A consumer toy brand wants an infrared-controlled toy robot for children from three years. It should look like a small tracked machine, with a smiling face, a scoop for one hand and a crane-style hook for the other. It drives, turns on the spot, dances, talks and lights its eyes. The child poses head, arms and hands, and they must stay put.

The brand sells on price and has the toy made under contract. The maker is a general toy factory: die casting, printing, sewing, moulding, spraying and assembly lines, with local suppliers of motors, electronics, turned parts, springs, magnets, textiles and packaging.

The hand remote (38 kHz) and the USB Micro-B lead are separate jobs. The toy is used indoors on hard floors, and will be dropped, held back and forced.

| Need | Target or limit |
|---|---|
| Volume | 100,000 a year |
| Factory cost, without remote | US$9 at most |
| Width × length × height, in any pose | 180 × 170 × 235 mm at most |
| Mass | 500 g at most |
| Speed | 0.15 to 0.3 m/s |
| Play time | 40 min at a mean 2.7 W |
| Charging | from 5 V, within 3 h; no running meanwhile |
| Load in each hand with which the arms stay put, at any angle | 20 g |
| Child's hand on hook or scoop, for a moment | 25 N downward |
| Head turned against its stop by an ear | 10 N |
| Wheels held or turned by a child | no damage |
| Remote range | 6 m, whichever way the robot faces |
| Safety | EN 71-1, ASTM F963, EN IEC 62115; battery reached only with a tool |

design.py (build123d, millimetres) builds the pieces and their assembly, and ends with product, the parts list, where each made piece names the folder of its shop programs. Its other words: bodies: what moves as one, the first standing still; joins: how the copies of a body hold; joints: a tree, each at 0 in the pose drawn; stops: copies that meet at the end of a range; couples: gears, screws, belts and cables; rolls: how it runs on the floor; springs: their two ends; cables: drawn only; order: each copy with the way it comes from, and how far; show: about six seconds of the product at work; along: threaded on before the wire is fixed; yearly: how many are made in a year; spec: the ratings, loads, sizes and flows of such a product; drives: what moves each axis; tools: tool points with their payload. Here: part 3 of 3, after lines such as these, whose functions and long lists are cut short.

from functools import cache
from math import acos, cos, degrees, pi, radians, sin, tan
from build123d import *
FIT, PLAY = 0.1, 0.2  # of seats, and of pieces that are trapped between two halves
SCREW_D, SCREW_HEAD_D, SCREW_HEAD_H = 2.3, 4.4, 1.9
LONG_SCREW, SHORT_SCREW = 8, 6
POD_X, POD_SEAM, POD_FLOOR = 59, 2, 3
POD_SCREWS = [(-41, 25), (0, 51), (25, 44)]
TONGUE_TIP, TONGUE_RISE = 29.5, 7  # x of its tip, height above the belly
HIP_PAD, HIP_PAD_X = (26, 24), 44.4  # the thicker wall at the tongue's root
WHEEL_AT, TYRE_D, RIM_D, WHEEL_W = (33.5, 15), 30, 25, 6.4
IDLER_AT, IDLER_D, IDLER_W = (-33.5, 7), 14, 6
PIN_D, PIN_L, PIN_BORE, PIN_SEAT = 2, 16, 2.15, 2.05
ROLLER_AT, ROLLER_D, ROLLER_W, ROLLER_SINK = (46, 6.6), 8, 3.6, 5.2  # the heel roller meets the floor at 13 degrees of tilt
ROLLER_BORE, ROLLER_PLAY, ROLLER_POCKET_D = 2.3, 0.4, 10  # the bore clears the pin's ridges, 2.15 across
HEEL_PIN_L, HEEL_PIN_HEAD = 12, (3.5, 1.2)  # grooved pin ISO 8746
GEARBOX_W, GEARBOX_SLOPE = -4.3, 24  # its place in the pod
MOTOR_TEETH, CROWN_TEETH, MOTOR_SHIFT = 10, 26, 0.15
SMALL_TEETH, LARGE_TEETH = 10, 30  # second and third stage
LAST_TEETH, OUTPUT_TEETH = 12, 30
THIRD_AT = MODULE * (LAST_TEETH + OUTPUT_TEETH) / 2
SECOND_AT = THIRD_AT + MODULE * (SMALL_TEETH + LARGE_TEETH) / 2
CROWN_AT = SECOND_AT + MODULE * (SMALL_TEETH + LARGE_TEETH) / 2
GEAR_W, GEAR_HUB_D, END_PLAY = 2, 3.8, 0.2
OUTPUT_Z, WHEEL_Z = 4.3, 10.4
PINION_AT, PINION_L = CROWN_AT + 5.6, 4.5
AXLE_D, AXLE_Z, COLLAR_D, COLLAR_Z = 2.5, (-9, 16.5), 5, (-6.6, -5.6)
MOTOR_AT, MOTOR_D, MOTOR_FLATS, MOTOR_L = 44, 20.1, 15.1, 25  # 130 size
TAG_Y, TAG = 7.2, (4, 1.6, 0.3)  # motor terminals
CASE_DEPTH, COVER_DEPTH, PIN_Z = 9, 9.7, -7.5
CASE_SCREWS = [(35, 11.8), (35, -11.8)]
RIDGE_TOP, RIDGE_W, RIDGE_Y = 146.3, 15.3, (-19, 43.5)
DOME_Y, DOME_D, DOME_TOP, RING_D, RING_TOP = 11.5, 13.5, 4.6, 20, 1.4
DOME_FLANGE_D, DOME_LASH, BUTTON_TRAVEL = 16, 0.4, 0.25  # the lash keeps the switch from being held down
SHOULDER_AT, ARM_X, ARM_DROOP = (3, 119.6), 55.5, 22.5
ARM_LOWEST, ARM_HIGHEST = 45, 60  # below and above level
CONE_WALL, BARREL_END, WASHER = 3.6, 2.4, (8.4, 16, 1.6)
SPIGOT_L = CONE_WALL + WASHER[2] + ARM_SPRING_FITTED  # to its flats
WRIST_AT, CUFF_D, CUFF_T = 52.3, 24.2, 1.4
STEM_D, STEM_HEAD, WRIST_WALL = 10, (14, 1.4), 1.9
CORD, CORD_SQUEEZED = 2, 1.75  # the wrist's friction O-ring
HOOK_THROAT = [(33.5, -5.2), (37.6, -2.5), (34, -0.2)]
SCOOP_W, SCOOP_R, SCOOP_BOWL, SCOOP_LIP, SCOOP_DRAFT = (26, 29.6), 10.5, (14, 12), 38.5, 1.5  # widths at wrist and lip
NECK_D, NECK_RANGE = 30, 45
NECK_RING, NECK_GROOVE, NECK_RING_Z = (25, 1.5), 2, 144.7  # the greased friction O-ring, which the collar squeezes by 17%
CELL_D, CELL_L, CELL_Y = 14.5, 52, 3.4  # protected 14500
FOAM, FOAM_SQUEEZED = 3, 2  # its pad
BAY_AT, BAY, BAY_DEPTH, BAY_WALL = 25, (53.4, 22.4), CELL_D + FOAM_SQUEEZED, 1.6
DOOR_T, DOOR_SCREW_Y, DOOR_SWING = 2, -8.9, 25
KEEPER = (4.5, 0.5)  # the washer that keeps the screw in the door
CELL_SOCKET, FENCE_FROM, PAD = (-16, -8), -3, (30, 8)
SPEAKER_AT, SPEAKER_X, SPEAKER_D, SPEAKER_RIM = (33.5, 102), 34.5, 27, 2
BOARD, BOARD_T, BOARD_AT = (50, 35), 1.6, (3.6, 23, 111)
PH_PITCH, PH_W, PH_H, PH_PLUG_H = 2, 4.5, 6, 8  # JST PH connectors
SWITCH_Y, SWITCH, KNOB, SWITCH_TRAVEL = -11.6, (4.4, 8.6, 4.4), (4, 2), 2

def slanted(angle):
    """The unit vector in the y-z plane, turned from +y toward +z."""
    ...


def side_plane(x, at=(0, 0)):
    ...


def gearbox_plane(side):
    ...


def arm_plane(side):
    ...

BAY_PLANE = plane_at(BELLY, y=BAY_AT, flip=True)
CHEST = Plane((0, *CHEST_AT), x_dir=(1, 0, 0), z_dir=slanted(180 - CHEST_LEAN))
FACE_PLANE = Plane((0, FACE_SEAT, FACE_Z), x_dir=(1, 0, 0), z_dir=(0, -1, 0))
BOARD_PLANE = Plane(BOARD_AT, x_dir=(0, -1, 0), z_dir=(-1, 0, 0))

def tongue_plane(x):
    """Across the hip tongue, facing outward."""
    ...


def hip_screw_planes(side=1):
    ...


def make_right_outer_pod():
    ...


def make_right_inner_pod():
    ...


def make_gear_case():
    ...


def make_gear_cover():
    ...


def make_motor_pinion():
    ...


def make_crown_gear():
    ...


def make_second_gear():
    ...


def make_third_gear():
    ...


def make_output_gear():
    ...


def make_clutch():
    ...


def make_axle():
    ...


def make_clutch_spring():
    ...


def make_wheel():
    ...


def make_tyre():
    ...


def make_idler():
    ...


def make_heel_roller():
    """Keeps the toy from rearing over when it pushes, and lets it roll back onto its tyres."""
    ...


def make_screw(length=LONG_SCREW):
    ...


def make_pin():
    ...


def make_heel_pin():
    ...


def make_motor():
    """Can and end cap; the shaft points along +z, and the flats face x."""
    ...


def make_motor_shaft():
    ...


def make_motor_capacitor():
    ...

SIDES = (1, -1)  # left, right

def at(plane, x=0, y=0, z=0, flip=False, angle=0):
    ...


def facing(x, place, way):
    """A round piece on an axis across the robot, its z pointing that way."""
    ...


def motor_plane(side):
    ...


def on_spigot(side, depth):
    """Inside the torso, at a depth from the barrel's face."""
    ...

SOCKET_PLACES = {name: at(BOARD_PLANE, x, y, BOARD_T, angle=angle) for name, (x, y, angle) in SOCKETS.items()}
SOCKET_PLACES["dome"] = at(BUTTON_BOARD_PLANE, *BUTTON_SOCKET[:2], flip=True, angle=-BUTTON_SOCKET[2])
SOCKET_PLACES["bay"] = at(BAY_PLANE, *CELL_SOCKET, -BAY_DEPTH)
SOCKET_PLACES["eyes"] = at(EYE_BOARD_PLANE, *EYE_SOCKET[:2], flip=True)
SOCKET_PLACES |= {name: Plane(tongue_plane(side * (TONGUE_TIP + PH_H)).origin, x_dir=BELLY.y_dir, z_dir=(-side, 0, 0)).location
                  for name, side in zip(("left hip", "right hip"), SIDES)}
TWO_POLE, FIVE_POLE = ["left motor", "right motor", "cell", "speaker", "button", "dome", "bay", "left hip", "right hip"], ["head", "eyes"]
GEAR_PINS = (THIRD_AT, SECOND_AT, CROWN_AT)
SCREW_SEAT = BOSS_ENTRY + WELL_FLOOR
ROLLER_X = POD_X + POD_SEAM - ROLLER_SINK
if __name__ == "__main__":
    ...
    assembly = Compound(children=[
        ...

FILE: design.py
        at(side_plane(-POD_X)) * make_right_outer_pod(),  # Right outer pod-1
        at(side_plane(-POD_X)) * make_right_inner_pod(),  # Right inner pod-1
        *[facing(side * (POD_X + POD_SEAM - SCREW_SEAT), place, -side) * make_screw() for side in SIDES for place in POD_SCREWS],  # Pod screw
        *[at(on, flip=True) * make_screw() for side in SIDES for on in hip_screw_planes(side)],  # Hip screw
        *[facing(side * (POD_X + POD_SEAM), IDLER_AT, side) * make_idler() for side in SIDES],  # Idler
        *[facing(side * (POD_X + POD_SEAM - PIN_L / 2), IDLER_AT, side) * make_pin() for side in SIDES],  # Idler pin
        *[facing(side * (ROLLER_X + ROLLER_W / 2 + ROLLER_PLAY), ROLLER_AT, side) * make_heel_roller() for side in SIDES],  # Heel roller
        *[facing(side * (ROLLER_X + ROLLER_W + 2 * ROLLER_PLAY), ROLLER_AT, side) * make_heel_pin() for side in SIDES],  # Heel pin
        *[at(gearbox_plane(side)) * make_gear_case() for side in SIDES],  # Gear case
        *[at(gearbox_plane(side)) * make_gear_cover() for side in SIDES],  # Gear cover

        *[at(gearbox_plane(side), *place, SCREW_SEAT) * make_screw() for side in SIDES for place in CASE_SCREWS],  # Case screw
        *[at(motor_plane(side)) * make_motor() for side in SIDES],  # Motor
        *[at(motor_plane(side)) * make_motor_shaft() for side in SIDES],  # Motor shaft
        *[at(motor_plane(side), -TAG[2] / 2 - 0.25, 0, -MOTOR_L - TAG[0] + 0.6) * make_motor_capacitor() for side in SIDES],  # Motor capacitor
        *[at(motor_plane(side), z=MOTOR_AT - PINION_AT - PINION_L) * make_motor_pinion() for side in SIDES],  # Motor pinion
        *[at(gearbox_plane(side), x, 0, PIN_Z) * make_pin() for side in SIDES for x in GEAR_PINS],  # Gear pin
        *[at(gearbox_plane(side), CROWN_AT) * make_crown_gear() for side in SIDES],  # Crown gear
        *[at(gearbox_plane(side), SECOND_AT) * make_second_gear() for side in SIDES],  # Second gear
        *[at(gearbox_plane(side), THIRD_AT) * make_third_gear() for side in SIDES],  # Third gear
        *[at(gearbox_plane(side), z=OUTPUT_Z) * make_output_gear() for side in SIDES],  # Output gear
        *[at(gearbox_plane(side), z=OUTPUT_Z + GEAR_W) * make_clutch() for side in SIDES],  # Clutch
        *[at(gearbox_plane(side), z=COLLAR_Z[1]) * make_clutch_spring() for side in SIDES],  # Clutch spring
        *[at(gearbox_plane(side)) * make_axle() for side in SIDES],  # Axle
        *[at(gearbox_plane(side), z=WHEEL_Z + WHEEL_W / 2) * make_wheel() for side in SIDES],  # Wheel
        *[at(gearbox_plane(side), z=WHEEL_Z + WHEEL_W / 2) * make_tyre() for side in SIDES],  # Tyre
    ])

YELLOW, GREY, BLACK, WHITE = "#f7a60f plastic", "#93a0a6 plastic", "#17171a plastic", "white plastic"
MADE = {
    **dict.fromkeys(["Left torso", "Right torso", "Left head", "Right head", "Neck", "Arm shell", "Arm cover", "Battery box", "Battery door"], ("ABS", YELLOW)),
    **dict.fromkeys(["Left outer pod", "Left inner pod", "Right outer pod", "Right inner pod", "Chest plate", "Light baffle", "Speaker clamp", "Wheel"], ("ABS", BLACK)),
    **dict.fromkeys(["Ear", "Hook", "Scoop", "Chest dome", "Gear case", "Gear cover"], ("ABS", GREY)),
    **dict.fromkeys(["Motor pinion", "Second gear", "Output gear", "Shoulder retainer"], ("acetal (POM)", WHITE)),
    **dict.fromkeys(["Crown gear", "Third gear", "Clutch"], ("PA6", WHITE)),
    **dict.fromkeys(["Main board", "Button board"], ("FR4", "green plastic")),
    "Eye board": ("FR4", BLACK),
    "Face window": ("PC", "#060608 smoked clear"),  # smoked: passes the eyes' light and infrared
    **dict.fromkeys(["Idler", "Heel roller"], ("acetal (POM)", BLACK)),
    "Tyre": ("TPE", "black rubber"),
    "Axle": ("cold-heading steel C10C", "zinc steel"),
    **dict.fromkeys(["Clutch spring", "Shoulder spring"], ("spring steel", "steel")),
}
MOTOR = "brushed DC motor, 130 size, with knurled shaft, 3.7 V 1.5 W, 10000 rpm, 4 mN m at stall"
IR_RECEIVER = "infrared receiver TSOP38238, 38 kHz, 2.5 to 5.5 V"
TACT_SWITCH, SLIDE_SWITCH = "tact switch 6 x 6 x 4.3, 12 V 50 mA", "slide switch OS102011MA1Q, 12 V 0.1 A"
BOUGHT = {
    **{f"{use} screw": {"bought": f"TAPPING {SCREW_D}x{LONG_SCREW}"} for use in ("Torso", "Button", "Door", "Head", "Eye", "Ear", "Arm", "Shoulder", "Pod", "Hip", "Case")},
    "Clamp screw": {"bought": f"TAPPING {SCREW_D}x{SHORT_SCREW}"},
    "Screw keeper": {"bought": f"nylon retaining washer {KEEPER[0]} x {KEEPER[1]} for a {SCREW_D} screw", "material": "PA6", "finish": WHITE, "grams": 0.01},
    **{f"{use} pin": {"bought": f"ISO2338 {PIN_D}x{PIN_L}"} for use in ("Gear", "Idler")},
    "Shoulder washer": {"bought": "ISO7089 M8"},
    "Heel pin": {"bought": f"grooved pin with round head ISO 8746 {PIN_D} x {HEEL_PIN_L}", "material": "steel", "finish": "zinc steel", "grams": 0.35},
    "Neck ring": {"bought": f"ORING {NECK_RING[0]}x{NECK_RING[1]}"},
    "Wrist ring": {"bought": f"ORING {STEM_D}x{CORD}"},
    "Motor": {"bought": MOTOR, "material": "steel", "finish": "zinc steel", "grams": 16},
    "Motor shaft": {"bought": MOTOR, "material": "steel", "finish": "steel", "grams": 0.85},
    "Motor capacitor": {"bought": "ceramic disc capacitor 100 nF 50 V", "finish": "orange plastic", "grams": 0.1},
    "Cell": {"bought": "lithium-ion cell 14500, 3.7 V 700 mAh, with protection circuit, PTC thermistor and two-wire lead", "finish": "blue plastic", "grams": 19},
    "Cell pad": {"bought": f"self-adhesive foam pad {PAD[0]} x {PAD[1]} x {FOAM}", "material": "foam", "finish": "black rubber", "grams": 0.1},
    "Speaker": {"bought": "speaker 27 mm, 8 ohm 0.5 W", "material": "steel", "finish": "zinc steel", "grams": 5},
    "Tact switch": {"bought": TACT_SWITCH, "finish": BLACK, "grams": 0.2},
    "Tact stem": {"bought": TACT_SWITCH, "finish": BLACK, "grams": 0.05},
    "Main switch": {"bought": SLIDE_SWITCH, "finish": "zinc steel", "grams": 0.5},
    "Switch knob": {"bought": SLIDE_SWITCH, "finish": BLACK, "grams": 0.05},
    "Charge socket": {"bought": "USB Micro-B socket, 5 V 1.8 A", "finish": "zinc steel", "grams": 0.3},
    "Socket": {"bought": "JST PH socket B2B-PH-K, 2 A", "material": "PA6", "finish": WHITE, "grams": 0.15},
    **{f"{use} socket": {"bought": "PH 2.0 in-line socket with leads, 2 A", "material": "PA6", "finish": WHITE, "grams": 0.2} for use in ("Cell", "Hip")},
    "Plug": {"bought": "JST PH plug PHR-2, 2 A", "material": "PA6", "finish": WHITE, "grams": 0.1},
    "Head socket": {"bought": "JST PH socket B5B-PH-K, 2 A", "material": "PA6", "finish": WHITE, "grams": 0.3},
    "Head plug": {"bought": "JST PH plug PHR-5, 2 A", "material": "PA6", "finish": WHITE, "grams": 0.25},
    "Red LED": {"bought": "red LED, 5 mm, 2 V 20 mA", "finish": "red plastic", "grams": 0.3},
    "Blue LED": {"bought": "blue LED, 5 mm, 3 V 20 mA", "finish": "blue plastic", "grams": 0.3},
    "IR receiver": {"bought": f"{IR_RECEIVER}, with formed legs", "finish": BLACK, "grams": 0.3},
    "Rear IR receiver": {"bought": IR_RECEIVER, "finish": BLACK, "grams": 0.3},
}


def copies(name, *numbers):
    return [f"{name}-{k}" for k in numbers]


def put(pieces, way, travel=30):
    return {"put": pieces if isinstance(pieces, list) else [pieces], "from": way, "travel": travel}


def hinge(name, on, place, axis, **more):
    return {"name": name, "type": "hinge", "on": on, "moves": name, "at": place, "axis": axis, **more}


X, Z = Vector(1, 0, 0), Vector(0, 0, 1)
socket, plug = ({name: f"{kind}-{k}" for k, name in enumerate(TWO_POLE, 1)} for kind in ("Socket", "Plug"))
socket |= {"bay": "Cell socket-1", "left hip": "Hip socket-1", "right hip": "Hip socket-2"}
bodies = {
    "torso": ["Left torso-1"],
    "neck": ["Neck-1", "Neck ring-1", "Left head-1", "Right head-1", *copies("Head screw", 1, 2, 3, 4), *copies("Ear", 1, 2), *copies("Ear screw", 1, 2),
             "Face window-1", "Light baffle-1", "Eye board-1", *copies("Eye screw", 1, 2), "Red LED-1", "Blue LED-1", "IR receiver-1", "Head socket-2", "Head plug-2"],
    "button": ["Chest dome-1", "Tact stem-1"],  # the dome only leans on the stem, which doesn't follow it through the lash
    "main switch": ["Switch knob-1"],
}
joints = [
    hinge("neck", "torso", Z * RIDGE_TOP, Z, range=[-NECK_RANGE, NECK_RANGE], holds_by=["Neck ring-1", "Left torso-1"]),
    {"name": "button", "type": "slide", "on": "torso", "moves": "button", "at": CHEST.from_local_coords((0, DOME_Y, 0)), "axis": -CHEST.z_dir,
     "range": [-DOME_LASH, BUTTON_TRAVEL], "holds_by": ["Tact stem-1", "Tact switch-1"]},
    {"name": "main switch", "type": "slide", "on": "torso", "moves": "main switch", "at": BOARD_PLANE.from_local_coords((-BOARD[0] / 2, SWITCH_Y, BOARD_T + SWITCH[2] / 2)),
     "axis": -Z, "range": [0, SWITCH_TRAVEL], "holds_by": ["Switch knob-1", "Main switch-1"]},
]
stops = [{"joint": "neck", "at": -NECK_RANGE, "between": ["Neck-1", "Left torso-1"]}, {"joint": "neck", "at": NECK_RANGE, "between": ["Neck-1", "Right torso-1"]}]
joins = [
    *([part, "Main board-1", "solder"] for part in ("Charge socket-1", "Main switch-1", "Rear IR receiver-1", "Head socket-1", *(socket[name] for name in TWO_POLE[:5]))),
    *([part, "Eye board-1", "solder"] for part in ("Red LED-1", "Blue LED-1", "IR receiver-1", "Head socket-2")),
    *([part, "Button board-1", "solder"] for part in ("Tact switch-1", socket["dome"])),
    # The plugs are held by their friction locks and come out by hand
    *([plug[name], socket[name], "press"] for name in TWO_POLE), *([f"Head plug-{k}", f"Head socket-{k}", "press"] for k in (1, 2)),
    [socket["bay"], "Battery box-1", "glue"], ["Cell pad-1", "Battery door-1", "glue"],
]
couples, drives, springs, order = [], [], [], []

for k, side, hand, tool in ((1, 1, "left", "Scoop-1"), (2, -1, "right", "Hook-1")):
    box, arm, out, half = gearbox_plane(side), arm_plane(side), X * side, f"{hand.title()} torso-1"
    wheel, shoulder, wrist, motor = (f"{hand} {name}" for name in ("wheel", "shoulder", "wrist", "motor"))
    gear_pins, inner_pod = copies("Gear pin", 3 * k - 2, 3 * k - 1, 3 * k), f"{hand.title()} inner pod-1"
    bodies[shoulder] = [f"Arm shell-{k}", f"Arm cover-{k}", *copies("Arm screw", 2 * k - 1, 2 * k), *(f"Shoulder {name}-{k}" for name in ("spring", "retainer", "screw"))]
    bodies[wrist] = [tool, f"Wrist ring-{k}"]
    # The output gear is loose on the axle: it drives through the clutch's teeth, and ratchets past them at about 60 mN m
    bodies[wheel] = [f"{name}-{k}" for name in ("Axle", "Clutch spring", "Output gear", "Clutch", "Wheel", "Tyre")]
    bodies[f"{hand} idler"] = [f"Idler-{k}"]
    bodies[f"{hand} heel"] = [f"Heel roller-{k}"]
    bodies[motor] = [f"Motor shaft-{k}", f"Motor pinion-{k}"]
    swing = [-ARM_DROOP - ARM_HIGHEST, ARM_LOWEST - ARM_DROOP]
    joints += [
        hinge(shoulder, "torso", arm.origin, X, range=swing, holds_by=[f"Arm cover-{k}", half]),
        hinge(wrist, shoulder, arm.from_local_coords((WRIST_AT, 0, 0)), arm.x_dir, holds_by=[f"Wrist ring-{k}", f"Arm shell-{k}"]),
        hinge(wheel, "torso", box.origin, X),
        hinge(f"{hand} idler", "torso", [side * (POD_X + POD_SEAM), *IDLER_AT], X),
        hinge(f"{hand} heel", "torso", [side * ROLLER_X, *ROLLER_AT], X),
        hinge(motor, "torso", motor_plane(side).origin, box.x_dir * side),
    ]
    stops += [{"joint": shoulder, "at": end, "between": [f"Arm cover-{k}", half]} for end in swing]
    # 25 N draw the barrel onto the cone: 80 mN m of friction against 24 from the arm and its load
    springs.append({"copy": f"Shoulder spring-{k}", "from": ["torso", on_spigot(side, CONE_WALL + WASHER[2]).position], "to": [shoulder, on_spigot(side, SPIGOT_L).position]})

    # 10:26, 10:30, 10:30 and 12:30 make 58.5:1; 7600 rpm under load gives 130 rpm and 0.2 m/s
    # Teeth, pins, journals and slip teeth get silicone grease with PTFE before the cover goes on
    before = (wheel, f"Output gear-{k}")
    for gear, x, ratio in zip(("third", "second", "crown"), GEAR_PINS, (OUTPUT_TEETH / LAST_TEETH, *2 * [LARGE_TEETH / SMALL_TEETH])):
        name, copy = f"{hand} {gear} gear", f"{gear.title()} gear-{k}"
        bodies[name] = [copy]
        joints.append(hinge(name, "torso", box.from_local_coords((x, 0, 0)), X))
        couples.append({"follows": name, "drive": before[0], "ratio": -ratio, "between": [copy, before[1]]})
        before = (name, copy)
    couples.append({"follows": motor, "drive": before[0], "ratio": CROWN_TEETH / MOTOR_TEETH, "between": [f"Motor pinion-{k}", before[1]]})
    drives.append({"joint": wheel, "by": [f"Motor-{k}", f"Motor shaft-{k}"], "rated": 0.025, "peak": 0.06, "speed": 780})  # the clutch slips before the 70 mN m that 0.74 A give

    joins += [
        [f"Motor pinion-{k}", f"Motor shaft-{k}", "press"], [f"Motor capacitor-{k}", f"Motor-{k}", "solder"],
        [f"Clutch-{k}", f"Axle-{k}", "press"], [f"Wheel-{k}", f"Axle-{k}", "press"],
        [f"Heel pin-{k}", inner_pod, "press"], [socket[f"{hand} hip"], inner_pod, "glue"],
        [f"Tyre-{k}", f"Wheel-{k}", "press"],  # stretched on over the bead
    ]
    order += [
        {"group": motor, "steps": [{"put": [f"Motor-{k}", f"Motor shaft-{k}"]}, put(f"Motor pinion-{k}", -box.x_dir), put(f"Motor capacitor-{k}", out)]},
        {"group": f"{hand} axle", "steps": [{"put": [f"Axle-{k}"]}, *(put(f"{name}-{k}", out) for name in ("Clutch spring", "Output gear", "Clutch"))]},
        {"group": wheel, "steps": [{"put": [f"Wheel-{k}"]}, put(f"Tyre-{k}", out)]},
        {"group": f"{hand} gearbox", "steps": [{"put": [f"Gear case-{k}"]}, *(put(part, out) for part in (
            gear_pins, f"Crown gear-{k}", f"@{motor}", f"Second gear-{k}", f"Third gear-{k}", f"@{hand} axle", f"Gear cover-{k}",
            copies("Case screw", 2 * k - 1, 2 * k), f"@{wheel}"))]},
        # The hip socket's bare leads go in through the tongue, and are soldered to the motor before the pod is closed
        {"group": f"{hand} pod", "steps": [
            {"put": [inner_pod]}, put(socket[f"{hand} hip"], -out),
            *(put(part, out, 40) for part in (f"Heel roller-{k}", f"Heel pin-{k}", f"Idler pin-{k}", f"Idler-{k}", f"@{hand} gearbox", f"{hand.title()} outer pod-1")),
            put(copies("Pod screw", 3 * k - 2, 3 * k - 1, 3 * k), -out, 40)]},
        # The motor lead hangs 25 mm out of the closed torso's hip; its plug goes into the tongue, and in with the pod
        {"group": f"{hand} leg", "steps": [{"put": [f"@{hand} pod"]}, put(plug[f"{hand} hip"], -out)]},
        {"group": f"{hand} tool", "steps": [{"put": [tool]}, put(f"Wrist ring-{k}", -arm.x_dir, 10)]},  # stretched over the stem's head
        {"group": f"{hand} arm", "steps": [{"put": [f"Arm shell-{k}"]}, *(put(part, -out) for part in (f"@{hand} tool", f"Arm cover-{k}", copies("Arm screw", 2 * k - 1, 2 * k)))]},
        {"group": f"{hand} side", "steps": [{"put": [half]}, put(f"@{hand} arm", out), *(put(f"Shoulder {name}-{k}", -out, 50) for name in ("washer", "spring", "retainer", "screw"))]},
        {"group": f"{hand} head", "steps": [{"put": [f"{hand.title()} head-1"]}, put(f"Ear-{k}", out), put(f"Ear screw-{k}", -out, 40)]},
    ]

order += [
    {"group": "eye board", "steps": [{"put": ["Eye board-1"]}, put(["Red LED-1", "Blue LED-1", "IR receiver-1"], FACE_PLANE.z_dir),
                                     put("Head socket-2", -FACE_PLANE.z_dir), put("Head plug-2", -FACE_PLANE.z_dir)]},
    {"group": "face", "steps": [{"put": ["Light baffle-1"]}, put("@eye board", -FACE_PLANE.z_dir), put(copies("Eye screw", 1, 2), -FACE_PLANE.z_dir),
                                put("Face window-1", FACE_PLANE.z_dir)]},
    {"group": "neck", "steps": [{"put": ["Neck-1"]}, {"put": ["Neck ring-1"], "in_place": "opened"}]},  # a cone stretches it over the upper flange
    {"group": "head", "steps": [{"put": ["@left head"]}, *(put(part, -X, 70) for part in ("@face", "@neck", "@right head", copies("Head screw", 1, 2, 3, 4)))]},
    {"group": "button board", "steps": [{"put": ["Button board-1"]}, put(["Tact switch-1", "Tact stem-1"], CHEST.z_dir), put(socket["dome"], -CHEST.z_dir), put(plug["dome"], -CHEST.z_dir)]},
    {"group": "chest", "steps": [{"put": ["Chest plate-1"]}, *(put(part, -CHEST.z_dir) for part in ("Chest dome-1", "@button board", copies("Button screw", 1, 2)))]},
    {"group": "main board", "steps": [{"put": ["Main board-1"]}, put(["Charge socket-1", "Rear IR receiver-1", "Head socket-1", *(socket[name] for name in TWO_POLE[:5])], -X),
                                      put(["Main switch-1", "Switch knob-1"], -X)]},
    {"group": "battery box", "steps": [{"put": ["Battery box-1"]}, put(socket["bay"], BAY_PLANE.z_dir)]},
    {"group": "door", "steps": [{"put": ["Battery door-1"]}, put("Cell pad-1", -BAY_PLANE.z_dir)]},
    {"put": ["@left side"]},
    *(put(part, -X, 90) for part in (
        "Speaker-1", "Speaker clamp-1", copies("Clamp screw", 1, 2), "@main board", "@chest", "@battery box", "@head",
        ["Head plug-1", *(plug[name] for name in TWO_POLE[:5])], "@right side", copies("Torso screw", 1, 2, 3, 4))),
    put("@left leg", X), put("@right leg", -X),
    *(put(part, BAY_PLANE.z_dir, 40) for part in (copies("Hip screw", 1, 2, 3, 4), "Cell-1", plug["bay"])),
    # The keeper is pushed onto the screw behind the door beforehand, and the three go on and off as one
    put("Screw keeper-1", BAY_PLANE.z_dir),
    {**put("@door", BAY_PLANE.z_dir), "turn": {"at": BAY_PLANE.from_local_coords((0, BAY[1] / 2 + BAY_WALL - FIT, DOOR_T)), "axis": X, "angle": -DOOR_SWING}},
    put("Door screw-1", BAY_PLANE.z_dir),
]


def harness(route, colours, d=0.9):
    """Wires side by side; each station is body, point, direction and the step from one wire to the next."""
    middle = (len(colours) - 1) / 2
    return [{"d": d, "finish": f"{colour} plastic", "through": [[body, Vector(point) + Vector(step) * (k - middle), Vector(way).normalized()] for body, point, way, step in route]}
            for k, colour in enumerate(colours)]


def at_plug(name, way, turn=1, body="torso"):
    """The station on a plug's back; way is 1 where the wires leave it and -1 where they arrive."""
    on = Plane(SOCKET_PLACES[name])
    return body, on.from_local_coords((0, 0, PH_PLUG_H)), on.z_dir * way, on.x_dir * PH_PITCH * turn


def motor_route(side):
    """From the motor's tags up the pod to the back of the hip socket."""
    box, up, hip = gearbox_plane(side), slanted(90 - GEARBOX_SLOPE), tongue_plane(0)
    tags = box.from_local_coords((MOTOR_AT + MOTOR_L + TAG[0] - 0.6, 0, -TAG[2] / 2))
    return [("torso", tags, -box.z_dir, up * 2 * TAG_Y), ("torso", tags + up * 4.9 - box.z_dir * 5.2, up, up * 2 * TAG_Y - box.z_dir * 1.2 - box.x_dir * 0.8),
            ("torso", (side * 52, -15, 65), (0, 1, 0.5), (0, -0.7, 1.2)),
            *(("torso", hip.origin + X * side * x, X * -side, step) for x, step in ((HIP_PAD_X + 0.6, hip.y_dir * 1.1), (TONGUE_TIP + PH_H, hip.x_dir * PH_PITCH)))]


def in_bay(point, way, step):
    return "torso", BAY_PLANE.from_local_coords(point), BAY_PLANE.from_local_coords(way) - BAY_PLANE.origin, BAY_PLANE.from_local_coords(step) - BAY_PLANE.origin


# Rails: VBAT, 3.7 V from the cell, 0.75 A mean and 1.9 A peak, through a 2 A resettable fuse and the load switch that the main switch gates;
#   3.0 V, 60 mA, from the regulator for controller, memory and rear receiver;
#   VBUS, 5 V 0.365 A, from the charge socket to the charger; it holds the load switch open, so that the charge ends.
# Lamp in the back: lit from the switched VBAT while the toy is on, and from VBUS until the cell is full.
# Left and right motor: one DRV8833 bridge each, which a 0.27 ohm sense resistor limits to 0.74 A at start, stall and reversal,
#   by a red and a black wire to the plug in the hip, and on from the hip socket.
# Speaker: PAM8302 amplifier, 0.4 A peak, by two white wires.
# Eye LEDs and front infrared receiver: switched VBAT and three controller pins, by five wires through the neck.
# Rear infrared receiver: on the main board, with a controller pin of its own.
# Chest button: controller input, by two wires; it stops the drives. The main switch cuts their supply.
PAIR = ("red", "black")
cables = [
    *(wire for side in SIDES for wire in harness(motor_route(side), PAIR)),
    *harness([at_plug("left hip", 1), ("torso", (18, -10, 73), (-0.5, -1, 0.3), (-1.2, 0.6, 0)), ("torso", (12, -25, 78), (-1, -0.3, 0.2), (-0.4, 1.3, 0)),  # slack to reach out of the hip
              ("torso", (-3, -16, 81), (-0.7, 1, 0.2), (1.1, 0.8, 0)), ("torso", (-12, -3, 86), (-0.5, 0.7, 0.8), (1, 0.9, 0)),
              ("torso", (-15, 6, 95), (0.3, 1, 0.5), (1.2, -0.8, 0)), at_plug("left motor", -1)], PAIR),
    *harness([at_plug("right hip", 1), ("torso", (-21, -6, 77), (0, -0.6, 1), (1.3, 0, 0)), ("torso", (-24, -20, 92), (0, -0.2, 1), (1.3, 0, 0)),  # likewise, and to lay the right half aside
              ("torso", (-27, -8, 105), (0, 1, 0), (1.3, 0, 0)), ("torso", (-23, 12, 103), (0.4, 1, -0.3), (1.3, -0.3, 0)),
              ("torso", (-14, 17.5, 97.5), (1, 0.3, 0), (0.5, -1.4, 0)), at_plug("right motor", -1)], PAIR),
    *harness([in_bay((-24.5, CELL_Y - 5.1, -6.5), (0, -1, 0), (1.2, 0, 0)), in_bay((-22, -7.6, -4.6), (1, -0.35, 0.4), (0, 1.2, 0)), at_plug("bay", -1)], PAIR, 0.8),
    *harness([in_bay((*CELL_SOCKET, -BAY_DEPTH), (0, 0, -1), (PH_PITCH, 0, 0)), ("torso", (-14.5, 24.5, 94.5), (0.6, 0, 1), (1, -1, 0)), at_plug("cell", -1)], PAIR),
    *harness([("torso", (SPEAKER_X - 2.4, SPEAKER_AT[0], SPEAKER_AT[1] - 8.5), -X, (0, -5, 0)), ("torso", (16, 36, 91.5), (-1, 0.1, -0.2), (0, -1.3, 0)),
              ("torso", (-7, 37, 89.5), -X, (0, -1.3, 0)), ("torso", (-11.5, 35.5, 93.5), Z, (0, -1.5, 0)), at_plug("speaker", -1)], ("white", "white"), 0.7),
    *harness([at_plug("dome", 1), ("torso", (1, -14, 104), (-1, 0.6, 0.1), (0, 0, 1.2)), ("torso", (-14, -4, 106), (0, 1, 0.1), (0, 0, 1.2)), at_plug("button", -1)], ("green", "black"), 0.7),
    *harness([at_plug("eyes", 1, body="neck"), ("neck", (0, 3, 180), (0, 0.3, -1), X), ("neck", (0, 0, 163), -Z, X), ("torso", (0, 0, 143), -Z, X),
              ("torso", (-7, 3, 131), (-0.7, 0.7, -0.6), (0.7, 0.7, 0)), ("torso", (-16, 17, 125), (-0.2, 1, 0), (1, 0.2, 0)),  # slack for the head's turn
              ("torso", (-13, 27, 125), (1, 0.6, 0), (0.6, -1, 0)), at_plug("head", -1)],
             ("red", "black", "yellow", "orange", "blue"), 0.7),
]

product = {
    "name": "Tracked toy robot with hook and scoop",
    "yearly": 100000,
    "pieces": {**{name: {"folder": name.lower().replace(" ", "_"), "material": material, "finish": finish} for name, (material, finish) in MADE.items()}, **BOUGHT},
    "bodies": bodies,
    "joins": joins,
    "joints": joints,
    "stops": stops,
    "couples": couples,
    "drives": drives,
    "springs": springs,
    "rolls": {"along": [0, -1, 0], "wheels": [["left wheel", "Tyre-1"], ["right wheel", "Tyre-2"], ["left idler", "Idler-1"], ["right idler", "Idler-2"]]},
    "tools": [{"on": tool, "at": arm_plane(side).from_local_coords((WRIST_AT + x, 0, 0)), "payload_kg": 0.02}
              for tool, side, x in (("Scoop-1", 1, SCOOP_LIP / 2), ("Hook-1", -1, HOOK_THROAT[1][0]))],
    "cables": cables,
    "order": order,
    "show": [
        {"light": True, "move": {"button": BUTTON_TRAVEL}, "seconds": 0.4},
        {"move": {"roll": 150, "button": 0, "neck": 25}, "seconds": 1.2},
        {"move": {"left shoulder": 5, "left wrist": -90, "neck": 40}, "seconds": 1},
        {"move": {"left shoulder": -50, "right shoulder": -70, "right wrist": 180, "neck": -40}, "seconds": 1.4},
        {"move": {"roll": 0, "left wrist": 90, "neck": 0}, "seconds": 1.2},
        {"move": {"left shoulder": 0, "right shoulder": 0, "left wrist": 0, "right wrist": 0}, "seconds": 1},
    ],
    "spec": {"size": [160, None, 210], "grams": 425, "volts": 3.7, "watts": 2.7, "run_hours": 0.67,
             "loads": [{"on": tool, "newtons": 25, "way": -Z} for tool in ("Hook-1", "Scoop-1")]},  # a child's hand, for a moment
}
